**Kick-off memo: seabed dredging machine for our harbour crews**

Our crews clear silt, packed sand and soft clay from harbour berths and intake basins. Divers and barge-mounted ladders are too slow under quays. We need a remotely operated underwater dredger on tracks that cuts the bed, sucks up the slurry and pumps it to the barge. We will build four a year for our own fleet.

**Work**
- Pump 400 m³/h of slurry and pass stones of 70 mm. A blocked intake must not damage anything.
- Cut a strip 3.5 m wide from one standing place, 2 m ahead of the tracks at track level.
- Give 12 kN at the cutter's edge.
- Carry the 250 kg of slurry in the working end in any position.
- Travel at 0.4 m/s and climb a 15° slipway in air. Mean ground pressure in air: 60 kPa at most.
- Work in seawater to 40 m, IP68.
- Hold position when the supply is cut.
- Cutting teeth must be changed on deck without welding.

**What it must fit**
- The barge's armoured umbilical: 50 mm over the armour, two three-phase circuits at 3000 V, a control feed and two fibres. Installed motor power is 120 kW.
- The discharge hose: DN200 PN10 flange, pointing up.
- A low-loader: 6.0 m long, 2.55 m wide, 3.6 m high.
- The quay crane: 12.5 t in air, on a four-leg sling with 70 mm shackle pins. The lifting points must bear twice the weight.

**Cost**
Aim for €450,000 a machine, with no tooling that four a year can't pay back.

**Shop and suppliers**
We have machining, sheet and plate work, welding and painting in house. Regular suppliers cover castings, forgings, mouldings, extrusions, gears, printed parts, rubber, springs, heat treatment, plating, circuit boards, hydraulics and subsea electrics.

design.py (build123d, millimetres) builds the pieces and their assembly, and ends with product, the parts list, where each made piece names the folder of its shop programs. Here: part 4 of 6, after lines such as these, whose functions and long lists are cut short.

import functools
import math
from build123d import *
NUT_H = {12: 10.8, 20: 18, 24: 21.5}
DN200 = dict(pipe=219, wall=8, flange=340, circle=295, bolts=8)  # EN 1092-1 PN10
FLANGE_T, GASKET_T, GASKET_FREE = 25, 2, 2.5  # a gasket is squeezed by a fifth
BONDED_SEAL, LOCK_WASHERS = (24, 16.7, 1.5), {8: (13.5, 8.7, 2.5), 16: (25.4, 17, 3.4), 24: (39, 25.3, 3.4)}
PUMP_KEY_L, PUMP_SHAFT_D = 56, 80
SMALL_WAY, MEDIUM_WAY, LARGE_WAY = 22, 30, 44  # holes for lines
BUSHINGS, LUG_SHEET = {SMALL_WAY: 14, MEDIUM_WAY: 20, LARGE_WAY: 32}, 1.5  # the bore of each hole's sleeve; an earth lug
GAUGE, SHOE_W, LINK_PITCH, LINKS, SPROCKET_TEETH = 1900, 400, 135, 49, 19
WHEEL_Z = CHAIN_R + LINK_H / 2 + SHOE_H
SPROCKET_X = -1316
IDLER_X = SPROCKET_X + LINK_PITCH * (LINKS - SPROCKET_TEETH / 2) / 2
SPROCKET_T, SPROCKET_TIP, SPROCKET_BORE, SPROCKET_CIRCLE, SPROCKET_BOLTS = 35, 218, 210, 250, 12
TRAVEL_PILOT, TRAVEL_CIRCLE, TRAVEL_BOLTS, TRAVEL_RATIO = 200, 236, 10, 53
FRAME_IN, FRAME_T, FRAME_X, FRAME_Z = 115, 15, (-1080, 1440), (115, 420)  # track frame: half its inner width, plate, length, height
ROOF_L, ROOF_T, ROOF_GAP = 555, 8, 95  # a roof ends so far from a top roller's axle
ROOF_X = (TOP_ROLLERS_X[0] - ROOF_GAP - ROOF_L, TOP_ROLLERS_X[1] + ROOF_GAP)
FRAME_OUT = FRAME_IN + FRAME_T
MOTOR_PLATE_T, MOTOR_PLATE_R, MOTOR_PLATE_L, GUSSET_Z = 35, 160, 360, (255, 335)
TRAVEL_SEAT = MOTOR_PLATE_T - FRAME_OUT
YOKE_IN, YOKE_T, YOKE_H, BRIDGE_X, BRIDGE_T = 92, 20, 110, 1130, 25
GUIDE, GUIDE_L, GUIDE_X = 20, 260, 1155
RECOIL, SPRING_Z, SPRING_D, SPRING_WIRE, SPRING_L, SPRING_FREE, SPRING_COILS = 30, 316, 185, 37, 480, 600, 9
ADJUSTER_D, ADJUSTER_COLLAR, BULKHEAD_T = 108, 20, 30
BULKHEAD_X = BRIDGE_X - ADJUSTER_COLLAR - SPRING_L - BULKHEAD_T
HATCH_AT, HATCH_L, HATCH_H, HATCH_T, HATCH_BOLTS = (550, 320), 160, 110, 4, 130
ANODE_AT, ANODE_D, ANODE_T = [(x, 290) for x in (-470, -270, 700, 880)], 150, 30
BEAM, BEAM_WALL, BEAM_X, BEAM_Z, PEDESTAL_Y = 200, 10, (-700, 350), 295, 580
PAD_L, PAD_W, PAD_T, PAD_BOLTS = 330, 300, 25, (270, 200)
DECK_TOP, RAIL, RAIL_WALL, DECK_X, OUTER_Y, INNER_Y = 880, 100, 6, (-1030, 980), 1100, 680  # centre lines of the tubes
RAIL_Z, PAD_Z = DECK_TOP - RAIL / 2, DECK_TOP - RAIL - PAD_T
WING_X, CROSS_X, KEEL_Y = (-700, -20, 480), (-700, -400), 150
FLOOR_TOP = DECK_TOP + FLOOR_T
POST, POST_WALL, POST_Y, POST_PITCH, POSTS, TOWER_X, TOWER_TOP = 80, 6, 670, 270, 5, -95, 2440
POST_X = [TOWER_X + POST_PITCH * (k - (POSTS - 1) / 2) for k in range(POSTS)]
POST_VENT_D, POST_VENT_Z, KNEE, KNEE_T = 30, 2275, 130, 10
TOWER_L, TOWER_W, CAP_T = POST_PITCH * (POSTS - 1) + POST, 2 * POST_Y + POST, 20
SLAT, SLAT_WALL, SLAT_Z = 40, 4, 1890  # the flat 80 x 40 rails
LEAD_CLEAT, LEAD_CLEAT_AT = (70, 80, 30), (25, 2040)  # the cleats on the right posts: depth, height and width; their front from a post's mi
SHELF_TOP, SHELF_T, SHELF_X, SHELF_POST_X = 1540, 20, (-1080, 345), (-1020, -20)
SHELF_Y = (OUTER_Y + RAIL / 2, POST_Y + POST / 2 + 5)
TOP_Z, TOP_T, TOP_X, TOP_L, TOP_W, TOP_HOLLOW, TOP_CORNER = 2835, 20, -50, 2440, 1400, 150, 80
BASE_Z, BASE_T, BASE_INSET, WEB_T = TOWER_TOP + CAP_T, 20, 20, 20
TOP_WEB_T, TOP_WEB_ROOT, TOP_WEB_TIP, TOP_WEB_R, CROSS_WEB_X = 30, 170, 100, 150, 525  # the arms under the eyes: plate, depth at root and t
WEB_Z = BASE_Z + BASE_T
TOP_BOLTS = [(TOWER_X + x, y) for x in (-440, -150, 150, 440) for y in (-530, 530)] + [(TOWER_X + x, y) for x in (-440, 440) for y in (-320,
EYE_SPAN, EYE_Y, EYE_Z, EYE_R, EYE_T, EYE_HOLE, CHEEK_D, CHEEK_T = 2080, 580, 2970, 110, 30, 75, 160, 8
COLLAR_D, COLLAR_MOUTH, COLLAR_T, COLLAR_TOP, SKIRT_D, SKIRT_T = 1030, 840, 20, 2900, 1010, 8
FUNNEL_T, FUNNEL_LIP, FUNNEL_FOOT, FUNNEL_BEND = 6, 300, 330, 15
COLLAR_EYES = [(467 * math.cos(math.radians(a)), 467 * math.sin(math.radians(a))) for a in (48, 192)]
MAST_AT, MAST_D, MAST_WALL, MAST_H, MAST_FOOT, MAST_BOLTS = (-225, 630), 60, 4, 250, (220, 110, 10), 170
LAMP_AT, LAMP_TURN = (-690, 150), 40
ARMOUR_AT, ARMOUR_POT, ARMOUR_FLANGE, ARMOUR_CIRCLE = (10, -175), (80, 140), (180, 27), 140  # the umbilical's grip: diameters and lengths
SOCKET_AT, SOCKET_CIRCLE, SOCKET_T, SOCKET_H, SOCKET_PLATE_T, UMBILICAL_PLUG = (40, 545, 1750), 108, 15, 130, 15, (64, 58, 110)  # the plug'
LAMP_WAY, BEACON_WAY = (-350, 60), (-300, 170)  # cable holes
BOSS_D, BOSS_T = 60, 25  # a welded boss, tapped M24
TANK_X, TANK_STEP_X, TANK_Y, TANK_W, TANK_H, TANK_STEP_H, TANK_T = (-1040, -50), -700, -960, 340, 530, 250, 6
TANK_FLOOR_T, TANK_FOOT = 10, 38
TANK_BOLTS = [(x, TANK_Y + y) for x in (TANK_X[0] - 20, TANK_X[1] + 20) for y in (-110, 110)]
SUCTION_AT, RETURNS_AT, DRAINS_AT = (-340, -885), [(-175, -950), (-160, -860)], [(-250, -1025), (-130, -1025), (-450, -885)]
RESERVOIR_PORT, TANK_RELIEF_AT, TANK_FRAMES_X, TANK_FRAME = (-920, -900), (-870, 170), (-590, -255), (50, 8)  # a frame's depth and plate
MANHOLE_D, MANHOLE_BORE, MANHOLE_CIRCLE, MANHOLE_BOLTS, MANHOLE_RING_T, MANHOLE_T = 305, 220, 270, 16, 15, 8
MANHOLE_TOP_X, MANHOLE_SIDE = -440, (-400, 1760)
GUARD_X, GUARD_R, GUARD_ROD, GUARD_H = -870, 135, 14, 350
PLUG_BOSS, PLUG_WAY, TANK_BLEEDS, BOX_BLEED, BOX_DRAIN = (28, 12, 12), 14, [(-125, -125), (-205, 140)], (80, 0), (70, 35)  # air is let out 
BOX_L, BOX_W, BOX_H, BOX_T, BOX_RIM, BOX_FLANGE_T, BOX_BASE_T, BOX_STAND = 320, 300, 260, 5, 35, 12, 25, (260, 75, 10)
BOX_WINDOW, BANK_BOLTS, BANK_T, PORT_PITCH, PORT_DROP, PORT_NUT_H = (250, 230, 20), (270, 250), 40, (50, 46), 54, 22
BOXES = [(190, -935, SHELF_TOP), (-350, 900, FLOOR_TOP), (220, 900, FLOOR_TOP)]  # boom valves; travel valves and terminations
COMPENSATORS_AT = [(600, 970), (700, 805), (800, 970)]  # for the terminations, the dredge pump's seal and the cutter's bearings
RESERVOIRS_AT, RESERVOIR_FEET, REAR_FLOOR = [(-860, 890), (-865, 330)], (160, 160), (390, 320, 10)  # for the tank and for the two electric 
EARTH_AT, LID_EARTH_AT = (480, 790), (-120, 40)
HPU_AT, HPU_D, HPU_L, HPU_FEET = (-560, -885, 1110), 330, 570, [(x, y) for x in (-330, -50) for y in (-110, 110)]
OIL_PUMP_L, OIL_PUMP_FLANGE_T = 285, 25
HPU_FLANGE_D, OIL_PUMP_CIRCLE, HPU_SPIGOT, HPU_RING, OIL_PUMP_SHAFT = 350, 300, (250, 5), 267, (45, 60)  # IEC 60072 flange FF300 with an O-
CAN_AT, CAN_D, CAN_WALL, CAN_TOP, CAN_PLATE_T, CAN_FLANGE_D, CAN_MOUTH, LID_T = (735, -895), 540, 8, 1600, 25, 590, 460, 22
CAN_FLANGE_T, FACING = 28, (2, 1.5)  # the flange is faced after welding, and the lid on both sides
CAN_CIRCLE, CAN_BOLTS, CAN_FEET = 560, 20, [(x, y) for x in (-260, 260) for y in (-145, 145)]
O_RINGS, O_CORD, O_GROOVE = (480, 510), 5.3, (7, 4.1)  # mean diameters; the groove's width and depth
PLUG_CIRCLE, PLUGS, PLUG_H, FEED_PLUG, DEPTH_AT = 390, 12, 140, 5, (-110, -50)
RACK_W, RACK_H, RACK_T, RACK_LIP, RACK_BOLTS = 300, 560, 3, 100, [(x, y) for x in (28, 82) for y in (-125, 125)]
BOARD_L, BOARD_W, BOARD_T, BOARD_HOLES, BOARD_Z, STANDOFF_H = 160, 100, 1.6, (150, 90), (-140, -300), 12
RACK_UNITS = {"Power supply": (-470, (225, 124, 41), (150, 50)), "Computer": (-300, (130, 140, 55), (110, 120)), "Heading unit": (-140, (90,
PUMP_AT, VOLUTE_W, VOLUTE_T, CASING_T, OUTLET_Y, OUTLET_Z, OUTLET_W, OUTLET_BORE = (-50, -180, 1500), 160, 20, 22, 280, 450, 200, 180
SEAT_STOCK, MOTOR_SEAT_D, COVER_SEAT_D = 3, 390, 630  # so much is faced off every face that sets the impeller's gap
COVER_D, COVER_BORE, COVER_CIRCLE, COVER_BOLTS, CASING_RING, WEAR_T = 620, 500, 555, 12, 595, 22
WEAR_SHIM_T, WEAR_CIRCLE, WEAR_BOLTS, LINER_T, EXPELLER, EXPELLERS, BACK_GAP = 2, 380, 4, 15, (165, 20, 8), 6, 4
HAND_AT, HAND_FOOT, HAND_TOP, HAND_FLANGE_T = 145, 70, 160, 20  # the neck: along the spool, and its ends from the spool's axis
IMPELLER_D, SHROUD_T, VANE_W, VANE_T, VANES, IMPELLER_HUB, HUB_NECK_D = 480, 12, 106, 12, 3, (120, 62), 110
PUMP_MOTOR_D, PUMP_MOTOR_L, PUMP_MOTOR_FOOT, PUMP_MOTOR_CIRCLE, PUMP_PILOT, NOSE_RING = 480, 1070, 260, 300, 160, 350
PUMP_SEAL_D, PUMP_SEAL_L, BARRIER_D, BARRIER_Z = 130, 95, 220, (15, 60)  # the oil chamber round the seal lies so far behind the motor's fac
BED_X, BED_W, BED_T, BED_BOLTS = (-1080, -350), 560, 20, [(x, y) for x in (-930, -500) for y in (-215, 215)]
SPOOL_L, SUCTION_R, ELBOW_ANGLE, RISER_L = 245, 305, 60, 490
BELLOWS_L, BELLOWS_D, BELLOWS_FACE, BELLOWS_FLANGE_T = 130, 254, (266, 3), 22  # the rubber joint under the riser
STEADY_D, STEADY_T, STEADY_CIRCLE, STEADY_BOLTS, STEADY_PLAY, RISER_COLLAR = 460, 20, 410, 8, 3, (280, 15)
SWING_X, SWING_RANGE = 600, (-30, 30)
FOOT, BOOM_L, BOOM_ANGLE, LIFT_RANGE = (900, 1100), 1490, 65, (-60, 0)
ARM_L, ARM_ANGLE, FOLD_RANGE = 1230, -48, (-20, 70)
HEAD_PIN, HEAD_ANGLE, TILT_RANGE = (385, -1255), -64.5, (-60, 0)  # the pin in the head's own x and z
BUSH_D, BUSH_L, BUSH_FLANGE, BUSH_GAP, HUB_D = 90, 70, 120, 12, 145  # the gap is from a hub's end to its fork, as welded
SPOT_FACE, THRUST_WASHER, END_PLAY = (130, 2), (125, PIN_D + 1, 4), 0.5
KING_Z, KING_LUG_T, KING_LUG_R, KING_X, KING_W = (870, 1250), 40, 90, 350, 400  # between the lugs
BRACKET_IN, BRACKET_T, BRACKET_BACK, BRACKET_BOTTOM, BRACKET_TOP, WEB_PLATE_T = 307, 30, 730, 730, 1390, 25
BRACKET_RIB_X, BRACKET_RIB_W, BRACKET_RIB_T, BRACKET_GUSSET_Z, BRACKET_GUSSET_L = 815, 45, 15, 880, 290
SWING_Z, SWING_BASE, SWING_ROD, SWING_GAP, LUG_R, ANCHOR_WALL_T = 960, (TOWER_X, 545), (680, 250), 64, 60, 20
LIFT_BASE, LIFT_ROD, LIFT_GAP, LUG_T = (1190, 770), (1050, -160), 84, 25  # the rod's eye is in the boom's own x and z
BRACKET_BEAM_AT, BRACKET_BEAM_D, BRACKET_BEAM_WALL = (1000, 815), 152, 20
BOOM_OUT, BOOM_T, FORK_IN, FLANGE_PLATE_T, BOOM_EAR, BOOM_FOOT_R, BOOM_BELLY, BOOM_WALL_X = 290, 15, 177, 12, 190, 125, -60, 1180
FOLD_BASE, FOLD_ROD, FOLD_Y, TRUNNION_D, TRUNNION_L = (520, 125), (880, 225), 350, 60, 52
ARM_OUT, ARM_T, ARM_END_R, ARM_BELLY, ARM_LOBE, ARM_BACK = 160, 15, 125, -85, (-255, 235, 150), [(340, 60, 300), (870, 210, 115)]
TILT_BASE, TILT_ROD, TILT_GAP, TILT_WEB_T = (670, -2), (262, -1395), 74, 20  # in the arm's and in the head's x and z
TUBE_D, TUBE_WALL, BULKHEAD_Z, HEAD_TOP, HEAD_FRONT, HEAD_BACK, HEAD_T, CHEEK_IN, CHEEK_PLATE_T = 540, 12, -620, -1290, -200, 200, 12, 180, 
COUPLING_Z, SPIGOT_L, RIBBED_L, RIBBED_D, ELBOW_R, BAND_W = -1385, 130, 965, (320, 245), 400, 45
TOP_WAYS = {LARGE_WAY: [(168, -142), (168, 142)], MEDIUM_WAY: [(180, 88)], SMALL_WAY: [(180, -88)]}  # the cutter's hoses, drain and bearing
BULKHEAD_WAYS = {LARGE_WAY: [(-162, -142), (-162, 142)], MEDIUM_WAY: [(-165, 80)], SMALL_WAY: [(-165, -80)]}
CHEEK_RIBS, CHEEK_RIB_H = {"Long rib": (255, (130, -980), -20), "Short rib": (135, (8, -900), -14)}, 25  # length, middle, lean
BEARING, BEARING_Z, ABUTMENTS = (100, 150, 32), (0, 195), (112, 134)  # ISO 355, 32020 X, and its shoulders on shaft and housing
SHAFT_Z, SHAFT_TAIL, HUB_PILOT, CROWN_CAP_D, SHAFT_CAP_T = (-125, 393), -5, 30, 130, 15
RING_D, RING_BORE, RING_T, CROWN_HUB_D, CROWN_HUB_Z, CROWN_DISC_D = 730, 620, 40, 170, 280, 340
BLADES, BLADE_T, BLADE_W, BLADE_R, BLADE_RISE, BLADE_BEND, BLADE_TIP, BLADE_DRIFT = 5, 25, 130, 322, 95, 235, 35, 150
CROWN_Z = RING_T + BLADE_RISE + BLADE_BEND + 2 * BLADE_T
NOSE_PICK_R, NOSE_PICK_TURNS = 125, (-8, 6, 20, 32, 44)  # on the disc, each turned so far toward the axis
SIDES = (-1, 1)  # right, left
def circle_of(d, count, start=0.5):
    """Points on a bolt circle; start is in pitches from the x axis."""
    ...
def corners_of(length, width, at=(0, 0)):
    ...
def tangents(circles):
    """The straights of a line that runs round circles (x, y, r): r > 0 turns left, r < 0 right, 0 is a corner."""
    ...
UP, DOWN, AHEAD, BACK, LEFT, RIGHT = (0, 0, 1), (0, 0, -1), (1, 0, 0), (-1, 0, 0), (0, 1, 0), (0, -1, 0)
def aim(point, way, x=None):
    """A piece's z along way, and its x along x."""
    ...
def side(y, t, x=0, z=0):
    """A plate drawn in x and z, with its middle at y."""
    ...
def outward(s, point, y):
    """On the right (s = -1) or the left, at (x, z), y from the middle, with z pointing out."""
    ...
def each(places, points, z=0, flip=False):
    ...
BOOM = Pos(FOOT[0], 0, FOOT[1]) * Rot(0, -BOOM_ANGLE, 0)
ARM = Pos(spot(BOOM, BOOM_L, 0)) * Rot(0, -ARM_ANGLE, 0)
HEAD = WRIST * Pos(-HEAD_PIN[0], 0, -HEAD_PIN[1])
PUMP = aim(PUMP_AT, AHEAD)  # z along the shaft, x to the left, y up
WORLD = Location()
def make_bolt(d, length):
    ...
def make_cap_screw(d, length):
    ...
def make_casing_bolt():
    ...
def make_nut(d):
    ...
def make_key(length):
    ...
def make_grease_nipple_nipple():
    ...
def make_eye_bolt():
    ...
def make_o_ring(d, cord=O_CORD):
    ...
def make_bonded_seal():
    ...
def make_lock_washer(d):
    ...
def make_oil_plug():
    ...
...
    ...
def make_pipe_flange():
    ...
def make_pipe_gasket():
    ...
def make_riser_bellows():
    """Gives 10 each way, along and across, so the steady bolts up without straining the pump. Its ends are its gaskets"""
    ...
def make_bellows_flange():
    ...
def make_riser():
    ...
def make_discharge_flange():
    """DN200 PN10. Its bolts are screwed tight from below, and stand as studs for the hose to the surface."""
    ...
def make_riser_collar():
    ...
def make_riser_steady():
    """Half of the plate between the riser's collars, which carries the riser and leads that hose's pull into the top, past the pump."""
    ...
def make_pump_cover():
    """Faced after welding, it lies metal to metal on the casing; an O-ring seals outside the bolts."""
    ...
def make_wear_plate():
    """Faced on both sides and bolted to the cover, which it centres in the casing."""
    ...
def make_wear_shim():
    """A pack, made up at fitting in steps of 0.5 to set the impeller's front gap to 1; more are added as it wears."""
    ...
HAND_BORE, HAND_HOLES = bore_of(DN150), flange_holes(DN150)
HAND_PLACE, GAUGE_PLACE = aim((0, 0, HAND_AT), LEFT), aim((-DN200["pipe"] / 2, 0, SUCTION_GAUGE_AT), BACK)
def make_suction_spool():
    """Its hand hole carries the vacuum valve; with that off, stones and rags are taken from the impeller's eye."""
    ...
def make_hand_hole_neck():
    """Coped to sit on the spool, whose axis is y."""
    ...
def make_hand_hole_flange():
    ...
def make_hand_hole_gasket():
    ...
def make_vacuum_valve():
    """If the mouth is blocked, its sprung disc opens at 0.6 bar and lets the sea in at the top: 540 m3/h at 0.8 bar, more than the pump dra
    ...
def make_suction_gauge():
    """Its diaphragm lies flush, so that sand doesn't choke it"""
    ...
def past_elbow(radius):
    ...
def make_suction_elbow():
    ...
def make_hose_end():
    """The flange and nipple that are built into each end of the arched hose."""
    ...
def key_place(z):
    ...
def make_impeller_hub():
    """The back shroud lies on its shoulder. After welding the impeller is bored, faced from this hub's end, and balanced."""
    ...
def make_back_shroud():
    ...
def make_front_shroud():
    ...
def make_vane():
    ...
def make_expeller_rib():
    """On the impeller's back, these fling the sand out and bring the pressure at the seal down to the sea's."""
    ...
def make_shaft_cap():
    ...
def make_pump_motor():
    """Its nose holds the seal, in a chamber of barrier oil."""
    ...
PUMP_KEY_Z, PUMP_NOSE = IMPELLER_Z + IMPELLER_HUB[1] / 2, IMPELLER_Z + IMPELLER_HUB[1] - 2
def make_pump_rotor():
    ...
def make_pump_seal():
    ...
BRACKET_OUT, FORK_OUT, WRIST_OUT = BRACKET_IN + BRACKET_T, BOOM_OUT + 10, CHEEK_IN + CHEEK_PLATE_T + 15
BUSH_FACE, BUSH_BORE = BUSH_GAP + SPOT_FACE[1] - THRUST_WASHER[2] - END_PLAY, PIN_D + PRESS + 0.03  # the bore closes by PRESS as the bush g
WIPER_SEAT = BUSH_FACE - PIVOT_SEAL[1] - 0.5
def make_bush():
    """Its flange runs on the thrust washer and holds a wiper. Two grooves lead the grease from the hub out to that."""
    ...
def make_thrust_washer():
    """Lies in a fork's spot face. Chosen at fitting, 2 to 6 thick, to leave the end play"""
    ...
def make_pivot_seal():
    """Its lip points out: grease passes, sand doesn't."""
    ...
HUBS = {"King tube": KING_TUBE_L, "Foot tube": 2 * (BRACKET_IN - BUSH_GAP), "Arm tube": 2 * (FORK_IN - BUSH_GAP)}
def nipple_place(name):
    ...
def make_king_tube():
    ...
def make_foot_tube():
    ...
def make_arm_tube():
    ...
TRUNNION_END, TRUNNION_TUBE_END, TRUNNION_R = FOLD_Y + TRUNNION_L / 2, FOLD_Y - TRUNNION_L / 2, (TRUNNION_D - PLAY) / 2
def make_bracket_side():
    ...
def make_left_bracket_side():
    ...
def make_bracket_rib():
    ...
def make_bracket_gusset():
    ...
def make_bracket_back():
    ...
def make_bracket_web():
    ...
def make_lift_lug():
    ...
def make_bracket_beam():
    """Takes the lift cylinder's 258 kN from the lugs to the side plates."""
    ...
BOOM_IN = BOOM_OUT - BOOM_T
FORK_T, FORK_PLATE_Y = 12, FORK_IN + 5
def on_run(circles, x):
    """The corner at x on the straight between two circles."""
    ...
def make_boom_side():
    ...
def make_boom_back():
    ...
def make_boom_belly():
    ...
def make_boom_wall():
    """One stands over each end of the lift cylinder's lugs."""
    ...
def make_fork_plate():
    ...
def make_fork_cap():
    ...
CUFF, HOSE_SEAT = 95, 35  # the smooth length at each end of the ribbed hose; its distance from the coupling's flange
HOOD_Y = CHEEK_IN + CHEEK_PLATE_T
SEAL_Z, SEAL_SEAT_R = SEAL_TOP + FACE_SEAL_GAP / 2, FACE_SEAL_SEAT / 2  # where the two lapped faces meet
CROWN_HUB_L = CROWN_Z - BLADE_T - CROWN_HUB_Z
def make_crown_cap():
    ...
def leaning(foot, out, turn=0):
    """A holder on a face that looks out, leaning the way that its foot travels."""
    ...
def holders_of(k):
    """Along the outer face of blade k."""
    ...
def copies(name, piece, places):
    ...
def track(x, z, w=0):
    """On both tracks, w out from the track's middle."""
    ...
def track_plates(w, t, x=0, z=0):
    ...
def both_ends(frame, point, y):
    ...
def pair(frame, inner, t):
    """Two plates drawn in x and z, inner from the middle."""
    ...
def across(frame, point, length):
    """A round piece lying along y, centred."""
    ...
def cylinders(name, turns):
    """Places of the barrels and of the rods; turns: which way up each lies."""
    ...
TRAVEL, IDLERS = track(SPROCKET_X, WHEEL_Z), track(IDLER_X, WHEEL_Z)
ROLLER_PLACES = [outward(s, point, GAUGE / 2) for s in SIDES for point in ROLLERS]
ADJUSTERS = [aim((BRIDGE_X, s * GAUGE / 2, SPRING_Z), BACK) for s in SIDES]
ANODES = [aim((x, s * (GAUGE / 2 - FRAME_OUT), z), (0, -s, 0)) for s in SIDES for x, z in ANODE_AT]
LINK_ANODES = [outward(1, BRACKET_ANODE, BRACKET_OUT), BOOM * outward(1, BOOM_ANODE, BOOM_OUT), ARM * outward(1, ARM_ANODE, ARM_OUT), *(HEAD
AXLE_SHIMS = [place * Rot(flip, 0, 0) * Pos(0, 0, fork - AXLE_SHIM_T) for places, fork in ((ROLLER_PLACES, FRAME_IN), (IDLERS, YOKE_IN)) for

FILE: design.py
PEDESTALS = [Pos(x, s * PEDESTAL_Y) for x in BEAM_X for s in SIDES]
TANK, CAN = Pos(0, TANK_Y, SHELF_TOP), Pos(*CAN_AT)
PORTS_Z = SHELF_TOP + TANK_FLOOR_T
MANHOLES = [TANK * Pos(MANHOLE_TOP_X, 0, TANK_H), outward(-1, MANHOLE_SIDE, TANK_W / 2 - TANK_Y)]
GUARD, TANK_RELIEF = TANK * Pos(GUARD_X, 0, TANK_STEP_H), TANK * outward(1, TANK_RELIEF_AT, TANK_W / 2)
COMPENSATOR_BOSSES = [GUARD, *each([WORLD], COMPENSATORS_AT, FLOOR_TOP)]
BOX_TOPS = [Pos(x, y, z + BOX_STAND[1] + BOX_BASE_T) for x, y, z in BOXES]
BANKS = [place * Pos(0, 0, GASKET_T) for place in BOX_TOPS]
HOODS = [place * Pos(0, 0, GASKET_T + BOX_FLANGE_T) for place in BOX_TOPS]
PLUG_BOSSES = each([TANK], TANK_BLEEDS, TANK_H) + each(MANHOLES, [(0, 0)], MANHOLE_RING_T + GASKET_T + MANHOLE_T)
PLUG_BOSSES += [place for hood in HOODS for place in (hood * Pos(*BOX_BLEED, BOX_H), *both_ends(hood, BOX_DRAIN, BOX_W / 2))]
HPU, LID = aim(HPU_AT, AHEAD), CAN * Pos(0, 0, CAN_TOP)
EARTHS = [Pos(*EARTH_AT, FLOOR_TOP) * Rot(0, 0, 180), LID * Pos(*LID_EARTH_AT) * Rot(180, 0, 0)]
BOARDS = [LID * aim((RACK_T + STANDOFF_H, 0, z), AHEAD) for z in BOARD_Z]
UNITS = {name: LID * aim((0, 0, z), BACK) for name, (z, _, _) in RACK_UNITS.items()}
MAST, TOP_LAMP = Pos(*MAST_AT, TOP_Z), Pos(*LAMP_AT, TOP_Z) * Rot(0, 0, LAMP_TURN)
MAST_HOLE, ARMOUR, SOCKET = MAST * Pos(0, 0, MAST_FOOT[2]) * MAST_WAY, Pos(*ARMOUR_AT, WEB_Z), Pos(SOCKET_AT)
EYE_PLACES = corners_of(EYE_SPAN, 2 * EYE_Y, (TOP_X, 0))
COVER = PUMP * Pos(0, 0, VOLUTE_W / 2 + CASING_T)
COVER_SEATS = each([COVER], circle_of(COVER_CIRCLE, COVER_BOLTS) + WEAR_HOLES, CASING_T)
HAND, GAUGE_BOSS = (COVER * Pos(0, 0, CASING_T) * place for place in (HAND_PLACE, GAUGE_PLACE))
HAND_COVER = HAND * Pos(0, 0, HAND_TOP + HAND_FLANGE_T + GASKET_T)
SUCTION_BEND = COVER * Pos(0, 0, CASING_T + SPOOL_L) * Rot(0, 0, 90)
OUTLET = Pos(*RISER_AT, PUMP_AT[2] + OUTLET_Z)
RISER = OUTLET * Pos(0, 0, FLANGE_T + BELLOWS_L)
BELLOWS_FLANGES = [OUTLET * Pos(0, 0, FLANGE_T + BELLOWS_FACE[1]), RISER * Pos(0, 0, -BELLOWS_FACE[1]) * Rot(180, 0, 0)]
STEADY = Pos(*RISER_AT, BASE_Z - STEADY_T)
COUPLING = HEAD * Pos(0, 0, COUPLING_Z) * Rot(180, 0, 0)  # z up the hose, x to the belly
RIBBED = COUPLING * Pos(0, 0, 2 * FLANGE_T + GASKET_T + HOSE_SEAT)
TOP_BEND = RIBBED * Pos(0, 0, RIBBED_L + 10)
HOSE_FLANGES = [SUCTION_BEND * past_elbow(SUCTION_R), TOP_BEND * past_elbow(ELBOW_R)]
HOSE_ENDS = [place * Pos(0, 0, FLANGE_T + GASKET_T) for place in HOSE_FLANGES]
SWING_LUG_Z = [SWING_Z - SWING_GAP / 2 - WEB_PLATE_T, SWING_Z + SWING_GAP / 2]
HUB_PLACES = {"King tube": [Pos(SWING_X, 0, KING_Z[0] + BUSH_GAP)], "Foot tube": [across(BOOM, (0, 0), HUBS["Foot tube"]) * Rot(0, 0, 125)],
              "Arm tube": [across(ARM, (0, 0), HUBS["Arm tube"]), across(ARM, (ARM_L, 0), HUBS["Arm tube"]) * Rot(0, 0, 180)]}
HUB_LIST = [(name, place) for name, places in HUB_PLACES.items() for place in places]
BUSHES = [place * end for name, place in HUB_LIST for end in (Rot(180, 0, 0), Pos(0, 0, HUBS[name]))]
PIN_PLACES = {
    "King pin": [Pos(SWING_X, 0, KING_Z[1] + KING_LUG_T)], "Foot pin": [outward(-1, FOOT, BRACKET_OUT)],
    "Elbow pin": [BOOM * outward(-1, (BOOM_L, 0), FORK_OUT)], "Wrist pin": [HEAD * outward(-1, HEAD_PIN, WRIST_OUT)],
    "Swing pin": [aim((SWING_BASE[0], s * SWING_BASE[1], SWING_LUG_Z[0]), DOWN, RIGHT) for s in SIDES] + [aim((SWING_ROD[0], s * SWING_ROD[1], SWING_LUG_Z[0]), DOWN, BACK) for s in SIDES],
    "Lift base pin": [outward(-1, LIFT_BASE, BRACKET_OUT)], "Lift rod pin": [BOOM * outward(-1, LIFT_ROD, LIFT_GAP / 2 + LUG_T)],
    "Tilt base pin": [ARM * outward(-1, TILT_BASE, ARM_OUT + 5)], "Tilt rod pin": [HEAD * outward(-1, TILT_ROD, TILT_GAP / 2 + LUG_T)]}
TRUNNIONS = [across(BOOM, FOLD_BASE, 0), across(ARM, FOLD_ROD, 0) * Rot(0, 0, 180)]
TRUNNION_ENDS = both_ends(BOOM, FOLD_BASE, TRUNNION_END) + both_ends(ARM, FOLD_ROD, TRUNNION_END)
BARRELS, RODS = ({name: cylinders(name, ports)[k] for name, ports in {"Swing": (1, -1), "Lift": (1,), "Fold": (-1, -1), "Tilt": (-1,)}.items()} for k in (0, 1))
CUPS = [HEAD * Pos(0, 0, BEARING_Z[0]), HEAD * Pos(0, 0, BEARING_Z[1]) * Rot(180, 0, 0)]
SEAL_HALVES = [HEAD * Pos(0, 0, SEAL_Z) * Rot(flip, 0, 0) for flip in (180, 0)]
CROWN_TURN = 40
BLADE_PLACES = [HEAD * Rot(0, 0, CROWN_TURN + 360 * k / BLADES) for k in range(BLADES)]
HOLDERS = [place * holder for k, place in enumerate(BLADE_PLACES) for holder in holders_of(k)]
HOLDERS += [place * leaning(Vector(NOSE_PICK_R, 0, CROWN_Z), Vector(UP), turn) for place, turn in zip(BLADE_PLACES, NOSE_PICK_TURNS)]
SHAFT_CAPS = [PUMP * Pos(0, 0, IMPELLER_Z + IMPELLER_HUB[1]), HEAD * Pos(0, 0, CROWN_HUB_Z + CROWN_HUB_L)]


def raised(places, z):
    return [place * Pos(0, 0, z) for place in places]


def squeezed(places, z=0):
    """A gasket in the gap that begins at z."""
    return raised(places, z - (GASKET_FREE - GASKET_T) / 2)


def head_ways(d):
    return each([HEAD], TOP_WAYS[d], HEAD_TOP, flip=True) + each([HEAD], BULKHEAD_WAYS[d], BULKHEAD_Z, flip=True)


def rib_places(name):
    _, (x, z), lean = CHEEK_RIBS[name]
    return [HEAD * Pos(x, s * HOOD_Y, z) * Rot(0, lean, 0) * aim((s * HEAD_T / 2, 0, 0), (-s, 0, 0), UP) for s in SIDES]


def hoop_place(frame, circles, x):
    """On the straight between two circles of a link's back."""
    a, b = tangents(circles)[0]
    return frame * aim((x, 0, on_run(circles, x)[1]), (a.X - b.X, 0, a.Y - b.Y), LEFT)


if __name__ == "__main__":
    assembly = Compound(children=[
        *copies("Outer track plate", make_outer_track_plate(), track_plates(FRAME_IN + FRAME_T / 2, FRAME_T)),  # Outer track plate
        *copies("Inner track plate", make_inner_track_plate(), track_plates(-FRAME_IN - FRAME_T / 2, FRAME_T)),  # Inner track plate
        *copies("Track roof", make_track_roof(), [Pos(x, s * GAUGE / 2, FRAME_Z[1] - ROOF_T) for s in SIDES for x in ROOF_X]),  # Track roof
        *copies("Middle roof", make_middle_roof(), [Pos(0, s * GAUGE / 2, FRAME_Z[1] - ROOF_T) for s in SIDES]),  # Middle roof
        *copies("Motor plate", make_motor_plate(), track_plates(TRAVEL_SEAT - MOTOR_PLATE_T / 2, MOTOR_PLATE_T, SPROCKET_X, WHEEL_Z)),  # Motor plate
        *copies("Motor gusset", make_motor_gusset(), [Pos(0, s * (GAUGE + FRAME_IN + TRAVEL_SEAT) / 2, z) for s in SIDES for z in GUSSET_Z]),  # Motor gusset
        *copies("Track rib", make_track_rib(), [aim((x - BEAM / 4, s * GAUGE / 2, 0), AHEAD) for s in SIDES for x in BEAM_X]),  # Track rib
        *copies("Spring bulkhead", make_spring_bulkhead(), [aim((BULKHEAD_X, s * GAUGE / 2, SPRING_Z), AHEAD) for s in SIDES]),  # Spring bulkhead
        *copies("Yoke guide", make_yoke_guide(), [aim((GUIDE_X, s * GAUGE / 2 + y, z), AHEAD) for s in SIDES for y, z in corners_of(2 * FRAME_IN - GUIDE, YOKE_H + GUIDE + 1, (0, WHEEL_Z))]),  # Yoke guide
        *copies("Cross beam", make_cross_beam(), [across(WORLD, (x, BEAM_Z), TUBES["Cross beam"][3]) for x in BEAM_X]),  # Cross beam
        *copies("Pedestal", make_pedestal(), raised(PEDESTALS, BEAM_Z + BEAM / 2)),  # Pedestal
        *copies("Pedestal pad", make_pedestal_pad(), raised(PEDESTALS, PAD_Z - PAD_T)),  # Pedestal pad
        *copies("Yoke arm", make_yoke_arm(), [side(s * GAUGE / 2 + k * (YOKE_IN + YOKE_T / 2), YOKE_T, IDLER_X, WHEEL_Z) for s in SIDES for k in SIDES]),  # Yoke arm
        *copies("Yoke bridge", make_yoke_bridge(), [aim((BRIDGE_X, s * GAUGE / 2, SPRING_Z), AHEAD) for s in SIDES]),  # Yoke bridge
        *copies("Track adjuster", make_track_adjuster(), ADJUSTERS),  # Track adjuster
        *copies("Recoil spring", make_recoil_spring(), raised(ADJUSTERS, ADJUSTER_COLLAR)),  # Recoil spring
        *copies("Adjuster nut", make_nut(24), [place for k in (0, 1) for place in raised(ADJUSTERS, BRIDGE_X - BULKHEAD_X + k * NUT_H[24])]),  # Adjuster nut
        *copies("Idler axle", make_idler_axle(), IDLERS),  # Idler axle
        *copies("Idler wheel", make_idler_wheel(), IDLERS),  # Idler wheel
        *copies("Idler bolt", make_bolt(20, 50), [place * Rot(flip, 0, 0) * Pos(0, 0, YOKE_IN + YOKE_T) for place in IDLERS for flip in (0, 180)]),  # Idler bolt
        *copies("Roller axle", make_roller_axle(), ROLLER_PLACES),  # Roller axle
        *copies("Roller shell", make_roller_shell(), ROLLER_PLACES),  # Roller shell
        *copies("Axle shim", make_axle_shim(), AXLE_SHIMS),  # Axle shim
        *copies("Roller bolt", make_bolt(20, 45), [place * Rot(flip, 0, 0) * Pos(0, 0, FRAME_OUT) for place in ROLLER_PLACES for flip in (0, 180)]),  # Roller bolt
        *copies("Travel motor", make_travel_motor(), TRAVEL),  # Travel motor
        *copies("Travel rotor", make_travel_rotor(), TRAVEL),  # Travel rotor
        *copies("Travel hub", make_travel_hub(), TRAVEL),  # Travel hub
        *copies("Travel bolt", make_bolt(16, 55), each(TRAVEL, circle_of(TRAVEL_CIRCLE, TRAVEL_BOLTS), -FRAME_OUT, flip=True)),  # Travel bolt
        *copies("Sprocket", make_sprocket(), track_plates(0, SPROCKET_T, SPROCKET_X, WHEEL_Z)),  # Sprocket
        *copies("Sprocket bolt", make_bolt(16, 55), each(TRAVEL, circle_of(SPROCKET_CIRCLE, SPROCKET_BOLTS), SPROCKET_T / 2)),  # Sprocket bolt
        *copies("Track", make_track(), track_plates(0, 0, SPROCKET_X, WHEEL_Z)),  # Track
        *copies("Track hatch", make_track_hatch(), track(*HATCH_AT, FRAME_OUT)),  # Track hatch
        *copies("Hatch bolt", make_bolt(10, 16), each(track(*HATCH_AT, FRAME_OUT), hatch_bolts((0, 0)), HATCH_T)),  # Hatch bolt
        *copies("Anode", make_anode(), ANODES + LINK_ANODES),  # Anode
        *copies("Anode bolt", make_bolt(12, 45), raised(ANODES, ANODE_T)),  # Anode bolt
        *copies("Anode stud", make_anode_stud(), LINK_ANODES),  # Anode stud
        *copies("Anode nut", make_nut(12), raised(LINK_ANODES, ANODE_T)),  # Anode nut
        *copies("Deck pad", make_deck_pad(), raised(PEDESTALS, PAD_Z)),  # Deck pad
        *copies("Deck bolt", make_bolt(20, 45), each(PEDESTALS, corners_of(*PAD_BOLTS), PAD_Z - PAD_T, flip=True)),  # Deck bolt
        *copies("Outer rail", make_outer_rail(), [aim((DECK_X[0], s * OUTER_Y, RAIL_Z), AHEAD, (0, s, 0)) for s in SIDES]),  # Outer rail
        *copies("Rear rail", make_rear_rail(), [aim((DECK_X[0], -OUTER_Y, RAIL_Z), LEFT, BACK)]),  # Rear rail
        *copies("Front rail", make_front_rail(), [outward(s, (DECK_X[1], RAIL_Z), INNER_Y - RAIL / 2) for s in SIDES]),  # Front rail
        *copies("Inner rail", make_inner_rail(), [aim((DECK_X[0] + RAIL / 2, s * INNER_Y, RAIL_Z), AHEAD) for s in SIDES]),  # Inner rail
        *copies("Wing tube", make_wing_tube(), [outward(s, (x, RAIL_Z), INNER_Y + RAIL / 2) for s in SIDES for x in WING_X]),  # Wing tube
        *copies("Cross tube", make_cross_tube(), [across(WORLD, (x, RAIL_Z), TUBES["Cross tube"][3]) for x in CROSS_X]),  # Cross tube
        *copies("King beam", make_king_beam(), [across(WORLD, (KING_X, RAIL_Z), TUBES["King beam"][3])]),  # King beam
        *copies("Keel tube", make_keel_tube(), [aim((CROSS_X[1] + RAIL / 2, s * KEEL_Y, RAIL_Z), AHEAD) for s in SIDES]),  # Keel tube
        *copies("King post", make_king_post(), [Pos(KING_X, 0, DECK_TOP)]),  # King post
        *copies("Lower king lug", make_lower_king_lug(), [Pos(SWING_X, 0, KING_Z[0] - KING_LUG_T)]),  # Lower king lug
        *copies("Upper king lug", make_upper_king_lug(), [Pos(SWING_X, 0, KING_Z[1])]),  # Upper king lug
        *copies("Right floor", make_right_floor(), [Pos(0, 0, DECK_TOP)]),  # Right floor
        *copies("Left floor", make_left_floor(), [Pos(0, 0, DECK_TOP)]),  # Left floor
        *copies("Rear floor", make_rear_floor(), [Pos(*RESERVOIRS_AT[1], DECK_TOP)]),  # Rear floor
        *copies("Tower post", make_tower_post(), [Pos(x, s * POST_Y, DECK_TOP) * Rot(0, 0, 90 * s) for s in SIDES for x in POST_X]),  # Tower post
        *copies("Tower side tube", make_tower_side_tube(), [aim((TOWER_X - TOWER_L / 2, s * POST_Y, TOWER_TOP - POST / 2), AHEAD) for s in SIDES]),  # Tower side tube
        *copies("Tower end tube", make_tower_end_tube(), [across(WORLD, (x, TOWER_TOP - POST / 2), TOWER_W - 2 * POST) for x in (POST_X[0], POST_X[-1])]),  # Tower end tube
        *copies("Tower slat", make_tower_slat(), [aim((TOWER_X - POST / 2, s * (TOWER_W + SLAT) / 2, SLAT_Z), AHEAD) for s in SIDES]),  # Tower slat
        *copies("Tower cap", make_tower_cap(), [Pos(0, 0, TOWER_TOP)]),  # Tower cap
        *copies("Lead cleat", make_lead_cleat(), [aim((x + LEAD_CLEAT_AT[0], -TOWER_W / 2, LEAD_CLEAT_AT[1]), BACK, RIGHT) for x in POST_X[2:4]]),  # Lead cleat
        *copies("Socket plate", make_socket_plate(), raised([SOCKET], -SOCKET_PLATE_T)),  # Socket plate
        *copies("Anchor wall", make_anchor_wall(), pair(Pos(TOWER_X, 0), POST_Y - POST / 2 - ANCHOR_WALL_T, ANCHOR_WALL_T)),  # Anchor wall
        *copies("Swing anchor", make_swing_anchor(), [aim((SWING_BASE[0], s * SWING_BASE[1], z + WEB_PLATE_T * (s < 0)), (0, 0, s), (0, s, 0)) for s in SIDES for z in SWING_LUG_Z]),  # Swing anchor
        *copies("Shelf post", make_shelf_post(), [Pos(x, POST / 2 - SHELF_Y[0] + 10, DECK_TOP) for x in SHELF_POST_X]),  # Shelf post
        *copies("Shelf rail", make_shelf_rail(), [aim((SHELF_X[0], -y, SHELF_TOP - SHELF_T - SLAT / 2), AHEAD) for y in (SHELF_Y[0] - POST / 2 - 10, (TOWER_W + POST) / 2)]),  # Shelf rail
        *copies("Shelf knee", make_shelf_knee(), [side(POST / 2 - SHELF_Y[0] + 10, KNEE_T, SHELF_POST_X[0] + POST / 2, SHELF_TOP - SHELF_T - SLAT)]),  # Shelf knee
        *copies("Shelf", make_shelf(), [Pos(0, 0, SHELF_TOP - SHELF_T)]),  # Shelf
        *copies("Bed post", make_bed_post(), [Pos(x, PUMP_AT[1] + s * 120, DECK_TOP) for x in (DECK_X[0], CROSS_X[1]) for s in SIDES]),  # Bed post
        *copies("Motor bed", make_motor_bed(), [Pos(0, PUMP_AT[1], PUMP_AT[2] - PUMP_MOTOR_FOOT - BED_T)]),  # Motor bed
        *copies("Box stand", make_box_stand(), [Pos(box) * side(s * 135, BOX_STAND[2]) for box in BOXES for s in SIDES]),  # Box stand
        *copies("Box base", make_box_base(), raised(BOX_TOPS, -BOX_BASE_T)),  # Box base
        *copies("Screw boss", make_screw_boss(), [*COMPENSATOR_BOSSES, MAST * Pos(0, 0, MAST_FOOT[2] + MAST_H), TANK_RELIEF]),  # Screw boss
        *copies("Top base", make_top_base(), [Pos(0, 0, BASE_Z)]),  # Top base
        *copies("Top web", make_top_web(), [side(s * EYE_Y, TOP_WEB_T) for s in SIDES]),  # Top web
        *copies("Top cross web", make_top_cross_web(), [aim((TOWER_X + s * CROSS_WEB_X - WEB_T / 2, 0, WEB_Z), AHEAD) for s in SIDES]),  # Top cross web
        *copies("Top rib", make_top_rib(), [aim((TOWER_X - s * WEB_T / 2, s * (EYE_Y + TOP_WEB_T / 2), WEB_Z), (s, 0, 0), (0, s, 0)) for s in SIDES]),  # Top rib
        *copies("Top plate", make_top_plate(), [Pos(0, 0, TOP_Z - TOP_T)]),  # Top plate
        *copies("Eye pad", make_eye_pad(), each([WORLD], EYE_PLACES, TOP_Z)),  # Eye pad
        *copies("Lifting eye", make_lifting_eye(), [side(y, EYE_T, x, EYE_Z) for x, y in EYE_PLACES]),  # Lifting eye
        *copies("Eye cheek", make_eye_cheek(), [aim((x, y + s * EYE_T / 2, EYE_Z), (0, s, 0)) for x, y in EYE_PLACES for s in SIDES]),  # Eye cheek
        *copies("Funnel", make_funnel(), [Pos(TOWER_X, 0, WEB_Z + FUNNEL_T)]),  # Funnel
        *copies("Collar skirt", make_collar_skirt(), [Pos(TOWER_X, 0, TOP_Z)]),  # Collar skirt
        *copies("Collar", make_collar(), [Pos(TOWER_X, 0, COLLAR_TOP - COLLAR_T)]),  # Collar
        *copies("Eye bolt", make_eye_bolt(), each([Pos(TOWER_X, 0)], COLLAR_EYES, COLLAR_TOP)),  # Eye bolt
        *copies("Top bolt", make_bolt(20, 40), each([WORLD], TOP_BOLTS, TOWER_TOP, flip=True)),  # Top bolt
        *copies("Mast foot", make_mast_foot(), [MAST]),  # Mast foot
        *copies("Mast tube", make_mast_tube(), raised([MAST], MAST_FOOT[2])),  # Mast tube
        *copies("Mast bolt", make_bolt(12, 25), each([MAST], [(s * MAST_BOLTS / 2, 0) for s in SIDES], MAST_FOOT[2])),  # Mast bolt
        *copies("Beacon", make_beacon(), raised([MAST], MAST_FOOT[2] + MAST_H + BOSS_T)),  # Beacon
        *copies("Top lamp", make_top_lamp(), [TOP_LAMP]),  # Top lamp
        *copies("Armour grip", make_armour_grip(), [ARMOUR]),  # Armour grip
        *copies("Bend stiffener", make_bend_stiffener(), raised([ARMOUR], ARMOUR_FLANGE[1])),  # Bend stiffener
        *copies("Armour bolt", make_bolt(16, 45), each([ARMOUR], ARMOUR_HOLES, ARMOUR_FLANGE[1])),  # Armour bolt
        *copies("Umbilical socket", make_umbilical_socket(), [SOCKET]),  # Umbilical socket
        *copies("Umbilical plug", make_umbilical_plug(), raised([SOCKET], SOCKET_H)),  # Umbilical plug
        *copies("Socket bolt", make_bolt(10, 30), each([SOCKET], SOCKET_HOLES, SOCKET_T)),  # Socket bolt

        *copies("Small bushing", make_bushing(SMALL_WAY), each([WORLD], [LAMP_WAY, BEACON_WAY], WEB_Z) + [MAST_HOLE] + head_ways(SMALL_WAY)),  # Small bushing
        *copies("Medium bushing", make_bushing(MEDIUM_WAY), head_ways(MEDIUM_WAY)),  # Medium bushing
        *copies("Large bushing", make_bushing(LARGE_WAY), head_ways(LARGE_WAY)),  # Large bushing
        *copies("Tank floor", make_tank_floor(), [Pos(0, 0, SHELF_TOP)]),  # Tank floor
        *copies("Tank wrapper", make_tank_wrapper(), [TANK]),  # Tank wrapper
        *copies("Tank face", make_tank_face(), [TANK * side((TANK_T - TANK_W) / 2, TANK_T)]),  # Tank face
        *copies("Tank back", make_tank_back(), [TANK * side((TANK_W - TANK_T) / 2, TANK_T)]),  # Tank back
        *copies("Tank frame", make_tank_frame(), [TANK * aim((x, 0, TANK_FLOOR_T), AHEAD) for x in TANK_FRAMES_X]),  # Tank frame
        *copies("Tank relief", make_tank_relief(), raised([TANK_RELIEF], BOSS_T)),  # Tank relief
        *copies("Tank bolt", make_bolt(12, 25), each([WORLD], TANK_BOLTS, SHELF_TOP + TANK_FLOOR_T)),  # Tank bolt
        *copies("Manhole ring", make_manhole_ring(), MANHOLES),  # Manhole ring
        *copies("Manhole gasket", make_manhole_gasket(), squeezed(MANHOLES, MANHOLE_RING_T)),  # Manhole gasket
        *copies("Manhole cover", make_manhole_cover(), raised(MANHOLES, MANHOLE_RING_T + GASKET_T)),  # Manhole cover
        *copies("Manhole bolt", make_bolt(8, 20), each(MANHOLES, MANHOLE_HOLES, MANHOLE_RING_T + GASKET_T + MANHOLE_T)),  # Manhole bolt
        *copies("Guard stay", make_guard_stay(), each([GUARD], circle_of(2 * GUARD_R, 3, 0.12))),  # Guard stay
        *copies("Guard ring", make_guard_ring(), raised([GUARD], GUARD_H)),  # Guard ring
        *copies("Compensator", make_compensator(), raised(COMPENSATOR_BOSSES, BOSS_T)),  # Compensator
        *copies("Reservoir", make_reservoir(), each([WORLD], RESERVOIRS_AT, FLOOR_TOP)),  # Reservoir
        *copies("Reservoir bolt", make_bolt(12, 30), each(each([WORLD], RESERVOIRS_AT), corners_of(*RESERVOIR_FEET), DECK_TOP, flip=True)),  # Reservoir bolt
        *copies("Suction strainer", make_suction_strainer(), each([WORLD], [SUCTION_AT], PORTS_Z)),  # Suction strainer
        *copies("Return filter", make_return_filter(), each([WORLD], RETURNS_AT, PORTS_Z)),  # Return filter
        *copies("Drain socket", make_drain_socket(), each([WORLD], DRAINS_AT, PORTS_Z)),  # Drain socket
        *copies("Reservoir socket", make_reservoir_socket(), [Pos(*RESERVOIR_PORT, PORTS_Z)]),  # Reservoir socket
        *copies("Bank gasket", make_bank_gasket(), squeezed(BOX_TOPS)),  # Bank gasket
        *copies("Boom valves", make_boom_valves(), BANKS[:1]),  # Boom valves
        *copies("Travel valves", make_travel_valves(), BANKS[1:2]),  # Travel valves
        *copies("Terminations", make_terminations(), BANKS[2:]),  # Terminations
        *copies("Bank bolt", make_bolt(10, 55), each(BANKS, corners_of(*BANK_BOLTS), BANK_T)),  # Bank bolt
        *copies("Box gasket", make_box_gasket(), squeezed(BOX_TOPS)),  # Box gasket
        *copies("Box flange", make_box_flange(), raised(BOX_TOPS, GASKET_T)),  # Box flange
        *copies("Box wrapper", make_box_wrapper(), HOODS),  # Box wrapper
        *copies("Box side", make_box_side(), [place for hood in HOODS for place in pair(hood, BOX_W / 2 - BOX_T, BOX_T)]),  # Box side
        *copies("Box bolt", make_bolt(8, 25), each(HOODS, BOX_HOLES)),  # Box bolt
        *copies("Plug boss", make_plug_boss(), [*PLUG_BOSSES, GAUGE_BOSS]),  # Plug boss
        *copies("Oil plug", make_oil_plug(), raised(PLUG_BOSSES, PLUG_BOSS[2])),  # Oil plug
        *copies("Power motor", make_power_motor(), [HPU]),  # Power motor
        *copies("Spigot O-ring", make_o_ring(HPU_RING), raised([HPU], -O_GROOVE[1] / 2)),  # Spigot O-ring
        *copies("Oil pump", make_oil_pump(), [HPU]),  # Oil pump
        *copies("Oil pump bolt", make_bolt(16, 50), each([HPU], circle_of(OIL_PUMP_CIRCLE, 4), OIL_PUMP_FLANGE_T)),  # Oil pump bolt
        *copies("Power unit bolt", make_bolt(12, 30), each([WORLD], shifted(HPU_FEET, HPU_AT), DECK_TOP, flip=True)),  # Power unit bolt
        *copies("Canister bottom", make_canister_bottom(), raised([CAN], FLOOR_TOP)),  # Canister bottom
        *copies("Canister shell", make_canister_shell(), raised([CAN], FLOOR_TOP + CAN_PLATE_T)),  # Canister shell
        *copies("Canister flange", make_canister_flange(), raised([LID], -CAN_FLANGE_T)),  # Canister flange
        *copies("Canister foot bolt", make_bolt(12, 35), each([CAN], CAN_FEET, FLOOR_TOP + CAN_PLATE_T)),  # Canister foot bolt
        *copies("Inner O-ring", make_o_ring(O_RINGS[0]), raised([LID], -O_GROOVE[1] / 2)),  # Inner O-ring
        *copies("Outer O-ring", make_o_ring(O_RINGS[1]), raised([LID], -O_GROOVE[1] / 2)),  # Outer O-ring
        *copies("Canister lid", make_canister_lid(), [LID]),  # Canister lid
        *copies("Lid bolt", make_bolt(12, 45), each([LID], CAN_HOLES, LID_T)),  # Lid bolt
        *copies("Lid connector", make_lid_connector(), each([LID], SIGNAL_HOLES, LID_T)),  # Lid connector
        *copies("Feed connector", make_feed_connector(), each([LID], [PLUG_HOLES[FEED_PLUG]], LID_T)),  # Feed connector
        *copies("Depth gauge", make_depth_gauge(), each([LID], [DEPTH_AT], flip=True)),  # Depth gauge
        *copies("Earth lug", make_earth_lug(), EARTHS),  # Earth lug
        *copies("Earth washer", make_lock_washer(8), raised(EARTHS, LUG_SHEET)),  # Earth washer
        *copies("Earth screw", make_bolt(8, 12), raised(EARTHS, LUG_SHEET + LOCK_WASHERS[8][2])),  # Earth screw
        *copies("Rack", make_rack(), [LID]),  # Rack
        *copies("Rack cheek", make_rack_cheek(), pair(LID, RACK_W / 2 - RACK_T, RACK_T)),  # Rack cheek
        *copies("Rack bolt", make_bolt(6, 12), each([LID], RACK_BOLTS, -RACK_T, flip=True)),  # Rack bolt
        *copies("Power supply", make_power_supply(), [UNITS["Power supply"]]),  # Power supply
        *copies("Computer", make_computer(), [UNITS["Computer"]]),  # Computer
        *copies("Heading unit", make_heading_unit(), [UNITS["Heading unit"]]),  # Heading unit
        *copies("Unit screw", make_cap_screw(4, 8), [p for name, place in UNITS.items() for p in each([place], corners_of(*RACK_UNITS[name][2]), -RACK_T, flip=True)]),  # Unit screw
        *copies("Standoff", make_standoff(), each(BOARDS, corners_of(*BOARD_HOLES), -STANDOFF_H)),  # Standoff
        *copies("Valve board", make_valve_board(), BOARDS),  # Valve board
        *copies("Board screw", make_cap_screw(3, 6), each(BOARDS, corners_of(*BOARD_HOLES), BOARD_T)),  # Board screw
        *copies("Pump motor", make_pump_motor(), [PUMP]),  # Pump motor
        *copies("Pump rotor", make_pump_rotor(), [PUMP]),  # Pump rotor
        *copies("Bed bolt", make_bolt(20, 50), each([Pos(0, PUMP_AT[1])], BED_BOLTS, PUMP_AT[2] - PUMP_MOTOR_FOOT - BED_T, flip=True)),  # Bed bolt
        *copies("Casing back", make_casing_back(), raised([PUMP], MOTOR_FACE - SEAT_STOCK)),  # Casing back
        *copies("Casing front", make_casing_front(), raised([PUMP], VOLUTE_W / 2)),  # Casing front
        *copies("Volute", make_volute(), [PUMP * Rot(-90, 0, 0)]),  # Volute
        *copies("Volute tongue", make_volute_tongue(), [PUMP * aim((TONGUE_X, 0, 0), AHEAD)]),  # Volute tongue
        *copies("Outlet flange", make_outlet_flange(), [OUTLET]),  # Outlet flange
        *copies("Pump seal", make_pump_seal(), raised([PUMP], -VOLUTE_W / 2 - PUMP_SEAL_L)),  # Pump seal
        *copies("Nose O-ring", make_o_ring(NOSE_RING), raised([PUMP], MOTOR_FACE - O_GROOVE[1] / 2)),  # Nose O-ring
        *copies("Back liner", make_back_liner(), raised([PUMP], -VOLUTE_W / 2)),  # Back liner
        *copies("Bonded seal", make_bonded_seal(), COVER_SEATS),  # Bonded seal
        *copies("Casing bolt", make_casing_bolt(), each([PUMP], CASING_HOLES, LINER_T - VOLUTE_W / 2)),  # Casing bolt
        *copies("Pump key", make_key(PUMP_KEY_L), [PUMP * key_place(PUMP_KEY_Z)]),  # Pump key
        *copies("Impeller hub", make_impeller_hub(), raised([PUMP], IMPELLER_Z)),  # Impeller hub
        *copies("Back shroud", make_back_shroud(), raised([PUMP], SHROUD_Z)),  # Back shroud
        *copies("Expeller rib", make_expeller_rib(), [PUMP * Pos(0, 0, SHROUD_Z - EXPELLER[2]) * Rot(0, 0, 360 * k / EXPELLERS) for k in range(EXPELLERS)]),  # Expeller rib
        *copies("Vane", make_vane(), [PUMP * Pos(0, 0, SHROUD_Z + SHROUD_T + VANE_W / 2) * Rot(0, 0, 360 * k / VANES) * Rot(90, 0, 0) for k in range(VANES)]),  # Vane
        *copies("Front shroud", make_front_shroud(), raised([PUMP], SHROUD_Z + SHROUD_T + VANE_W)),  # Front shroud
        *copies("Shaft cap", make_shaft_cap(), SHAFT_CAPS[:1]),  # Shaft cap
        *copies("Crown cap", make_crown_cap(), SHAFT_CAPS[1:]),  # Crown cap
        *copies("Shaft washer", make_lock_washer(24), raised(SHAFT_CAPS, SHAFT_CAP_T)),  # Shaft washer
        *copies("Shaft bolt", make_bolt(24, 50), raised(SHAFT_CAPS, SHAFT_CAP_T + LOCK_WASHERS[24][2])),  # Shaft bolt
        *copies("Casing O-ring", make_o_ring(CASING_RING), raised([COVER], O_GROOVE[1] / 2)),  # Casing O-ring
        *copies("Pump cover", make_pump_cover(), [COVER]),  # Pump cover
        *copies("Wear shim", make_wear_shim(), raised([COVER], -WEAR_SHIM_T)),  # Wear shim
        *copies("Wear plate", make_wear_plate(), raised([COVER], -WEAR_SHIM_T - WEAR_T)),  # Wear plate
        *copies("Cover bolt", make_bolt(16, 45), raised(COVER_SEATS, BONDED_SEAL[2])),  # Cover bolt
        *copies("Suction spool", make_suction_spool(), raised([COVER], CASING_T)),  # Suction spool
        *copies("Hand hole neck", make_hand_hole_neck(), [HAND]),  # Hand hole neck
        *copies("Hand hole flange", make_hand_hole_flange(), raised([HAND], HAND_TOP)),  # Hand hole flange
        *copies("Hand hole gasket", make_hand_hole_gasket(), squeezed([HAND_COVER], -GASKET_T)),  # Hand hole gasket
        *copies("Vacuum valve", make_vacuum_valve(), [HAND_COVER]),  # Vacuum valve
        *copies("Hand hole bolt", make_bolt(16, 40), each([HAND_COVER], HAND_HOLES, HAND_FLANGE_T)),  # Hand hole bolt
        *copies("Suction gauge", make_suction_gauge(), raised([GAUGE_BOSS], PLUG_BOSS[2])),  # Suction gauge
        *copies("Suction elbow", make_suction_elbow(), [SUCTION_BEND]),  # Suction elbow
        *copies("Pipe flange", make_pipe_flange(), [HOSE_FLANGES[0], RISER, HOSE_FLANGES[1]]),  # Pipe flange
        *copies("Pipe gasket", make_pipe_gasket(), squeezed(HOSE_ENDS, -GASKET_T)),  # Pipe gasket
        *copies("Riser bellows", make_riser_bellows(), raised([RISER], -BELLOWS_L / 2)),  # Riser bellows
        *copies("Bellows flange", make_bellows_flange(), BELLOWS_FLANGES),  # Bellows flange
        *copies("Outlet bolt", make_bolt(20, 50), each(BELLOWS_FLANGES[:1], flange_holes(DN200), BELLOWS_FLANGE_T)),  # Outlet bolt
        *copies("Riser", make_riser(), raised([RISER], FLANGE_T)),  # Riser
        *copies("Riser collar", make_riser_collar(), [STEADY * Pos(0, 0, z) for z in (-RISER_COLLAR[1] - STEADY_PLAY, STEADY_T)]),  # Riser collar
        *copies("Riser steady", make_riser_steady(), [STEADY * Rot(0, 0, turn) for turn in (0, 180)]),  # Riser steady
        *copies("Steady bolt", make_bolt(16, 35), each([STEADY], STEADY_HOLES, flip=True)),  # Steady bolt
        *copies("Discharge flange", make_discharge_flange(), raised([RISER], FLANGE_T + RISER_L)),  # Discharge flange
        *copies("Riser bolt", make_bolt(20, 75), each([RISER], flange_holes(DN200), FLANGE_T)),  # Riser bolt
        *copies("Riser nut", make_nut(20), each(BELLOWS_FLANGES[1:], flange_holes(DN200), BELLOWS_FLANGE_T)),  # Riser nut
        *copies("Discharge bolt", make_bolt(20, 90), each([RISER], flange_holes(DN200), FLANGE_T + RISER_L, flip=True)),  # Discharge bolt
        *copies("Hose end", make_hose_end(), HOSE_ENDS),  # Hose end
        *copies("Hose bolt", make_bolt(20, 50), each(HOSE_FLANGES, flange_holes(DN200), flip=True)),  # Hose bolt
        *copies("Bracket side", make_bracket_side(), pair(WORLD, BRACKET_IN, BRACKET_T)[:1]),  # Bracket side
        *copies("Left bracket side", make_left_bracket_side(), pair(WORLD, BRACKET_IN, BRACKET_T)[1:]),  # Left bracket side
        *copies("Bracket rib", make_bracket_rib(), [aim((BRACKET_RIB_X - s * BRACKET_RIB_T / 2, s * BRACKET_OUT, BRACKET_BOTTOM + 10), (s, 0, 0), (0, s, 0)) for s in SIDES]),  # Bracket rib
        *copies("Bracket gusset", make_bracket_gusset(), [aim((BRACKET_RIB_X + BRACKET_RIB_T / 2, s * BRACKET_OUT, BRACKET_GUSSET_Z - s * BRACKET_RIB_T / 2), (0, 0, s)) for s in SIDES]),  # Bracket gusset
        *copies("Bracket back", make_bracket_back(), [aim((BRACKET_BACK, 0, 0), AHEAD)]),  # Bracket back
        *copies("Bracket web", make_bracket_web(), [Pos(SWING_X, 0, z) for z in (*SWING_LUG_Z, KING_Z[1] - 30 - WEB_PLATE_T)]),  # Bracket web
        *copies("Lift lug", make_lift_lug(), pair(WORLD, LIFT_GAP / 2, LUG_T)),  # Lift lug
        *copies("Bracket beam", make_bracket_beam(), [across(WORLD, BRACKET_BEAM_AT, 2 * BRACKET_IN)]),  # Bracket beam
        *copies("King tube", make_king_tube(), HUB_PLACES["King tube"]),  # King tube
        *copies("Foot tube", make_foot_tube(), HUB_PLACES["Foot tube"]),  # Foot tube
        *copies("Arm tube", make_arm_tube(), HUB_PLACES["Arm tube"]),  # Arm tube
        *copies("Bush", make_bush(), BUSHES),  # Bush
        *copies("Pivot seal", make_pivot_seal(), raised(BUSHES, WIPER_SEAT)),  # Pivot seal
        *copies("Thrust washer", make_thrust_washer(), raised(BUSHES, BUSH_FACE + END_PLAY)),  # Thrust washer
        *copies("Grease nipple", make_grease_nipple_nipple(), [place * nipple_place(name) for name, place in HUB_LIST]),  # Grease nipple
        *copies("Boom side", make_boom_side(), pair(BOOM, BOOM_IN, BOOM_T)),  # Boom side
        *copies("Boom back", make_boom_back(), [BOOM]),  # Boom back
        *copies("Boom belly", make_boom_belly(), raised([BOOM], BOOM_BELLY - FLANGE_PLATE_T)),  # Boom belly
        *copies("Boom wall", make_boom_wall(), [BOOM * aim((x, 0, 0), AHEAD) for x in (BOOM_WALL_X, LIFT_ROD[0] - 65)]),  # Boom wall
        *copies("Fork plate", make_fork_plate(), pair(BOOM, FORK_PLATE_Y, FORK_T)),  # Fork plate
        *copies("Fork cap", make_fork_cap(), [BOOM * Pos(0, s * (BOOM_IN + FORK_PLATE_Y + FORK_T) / 2) for s in SIDES]),  # Fork cap
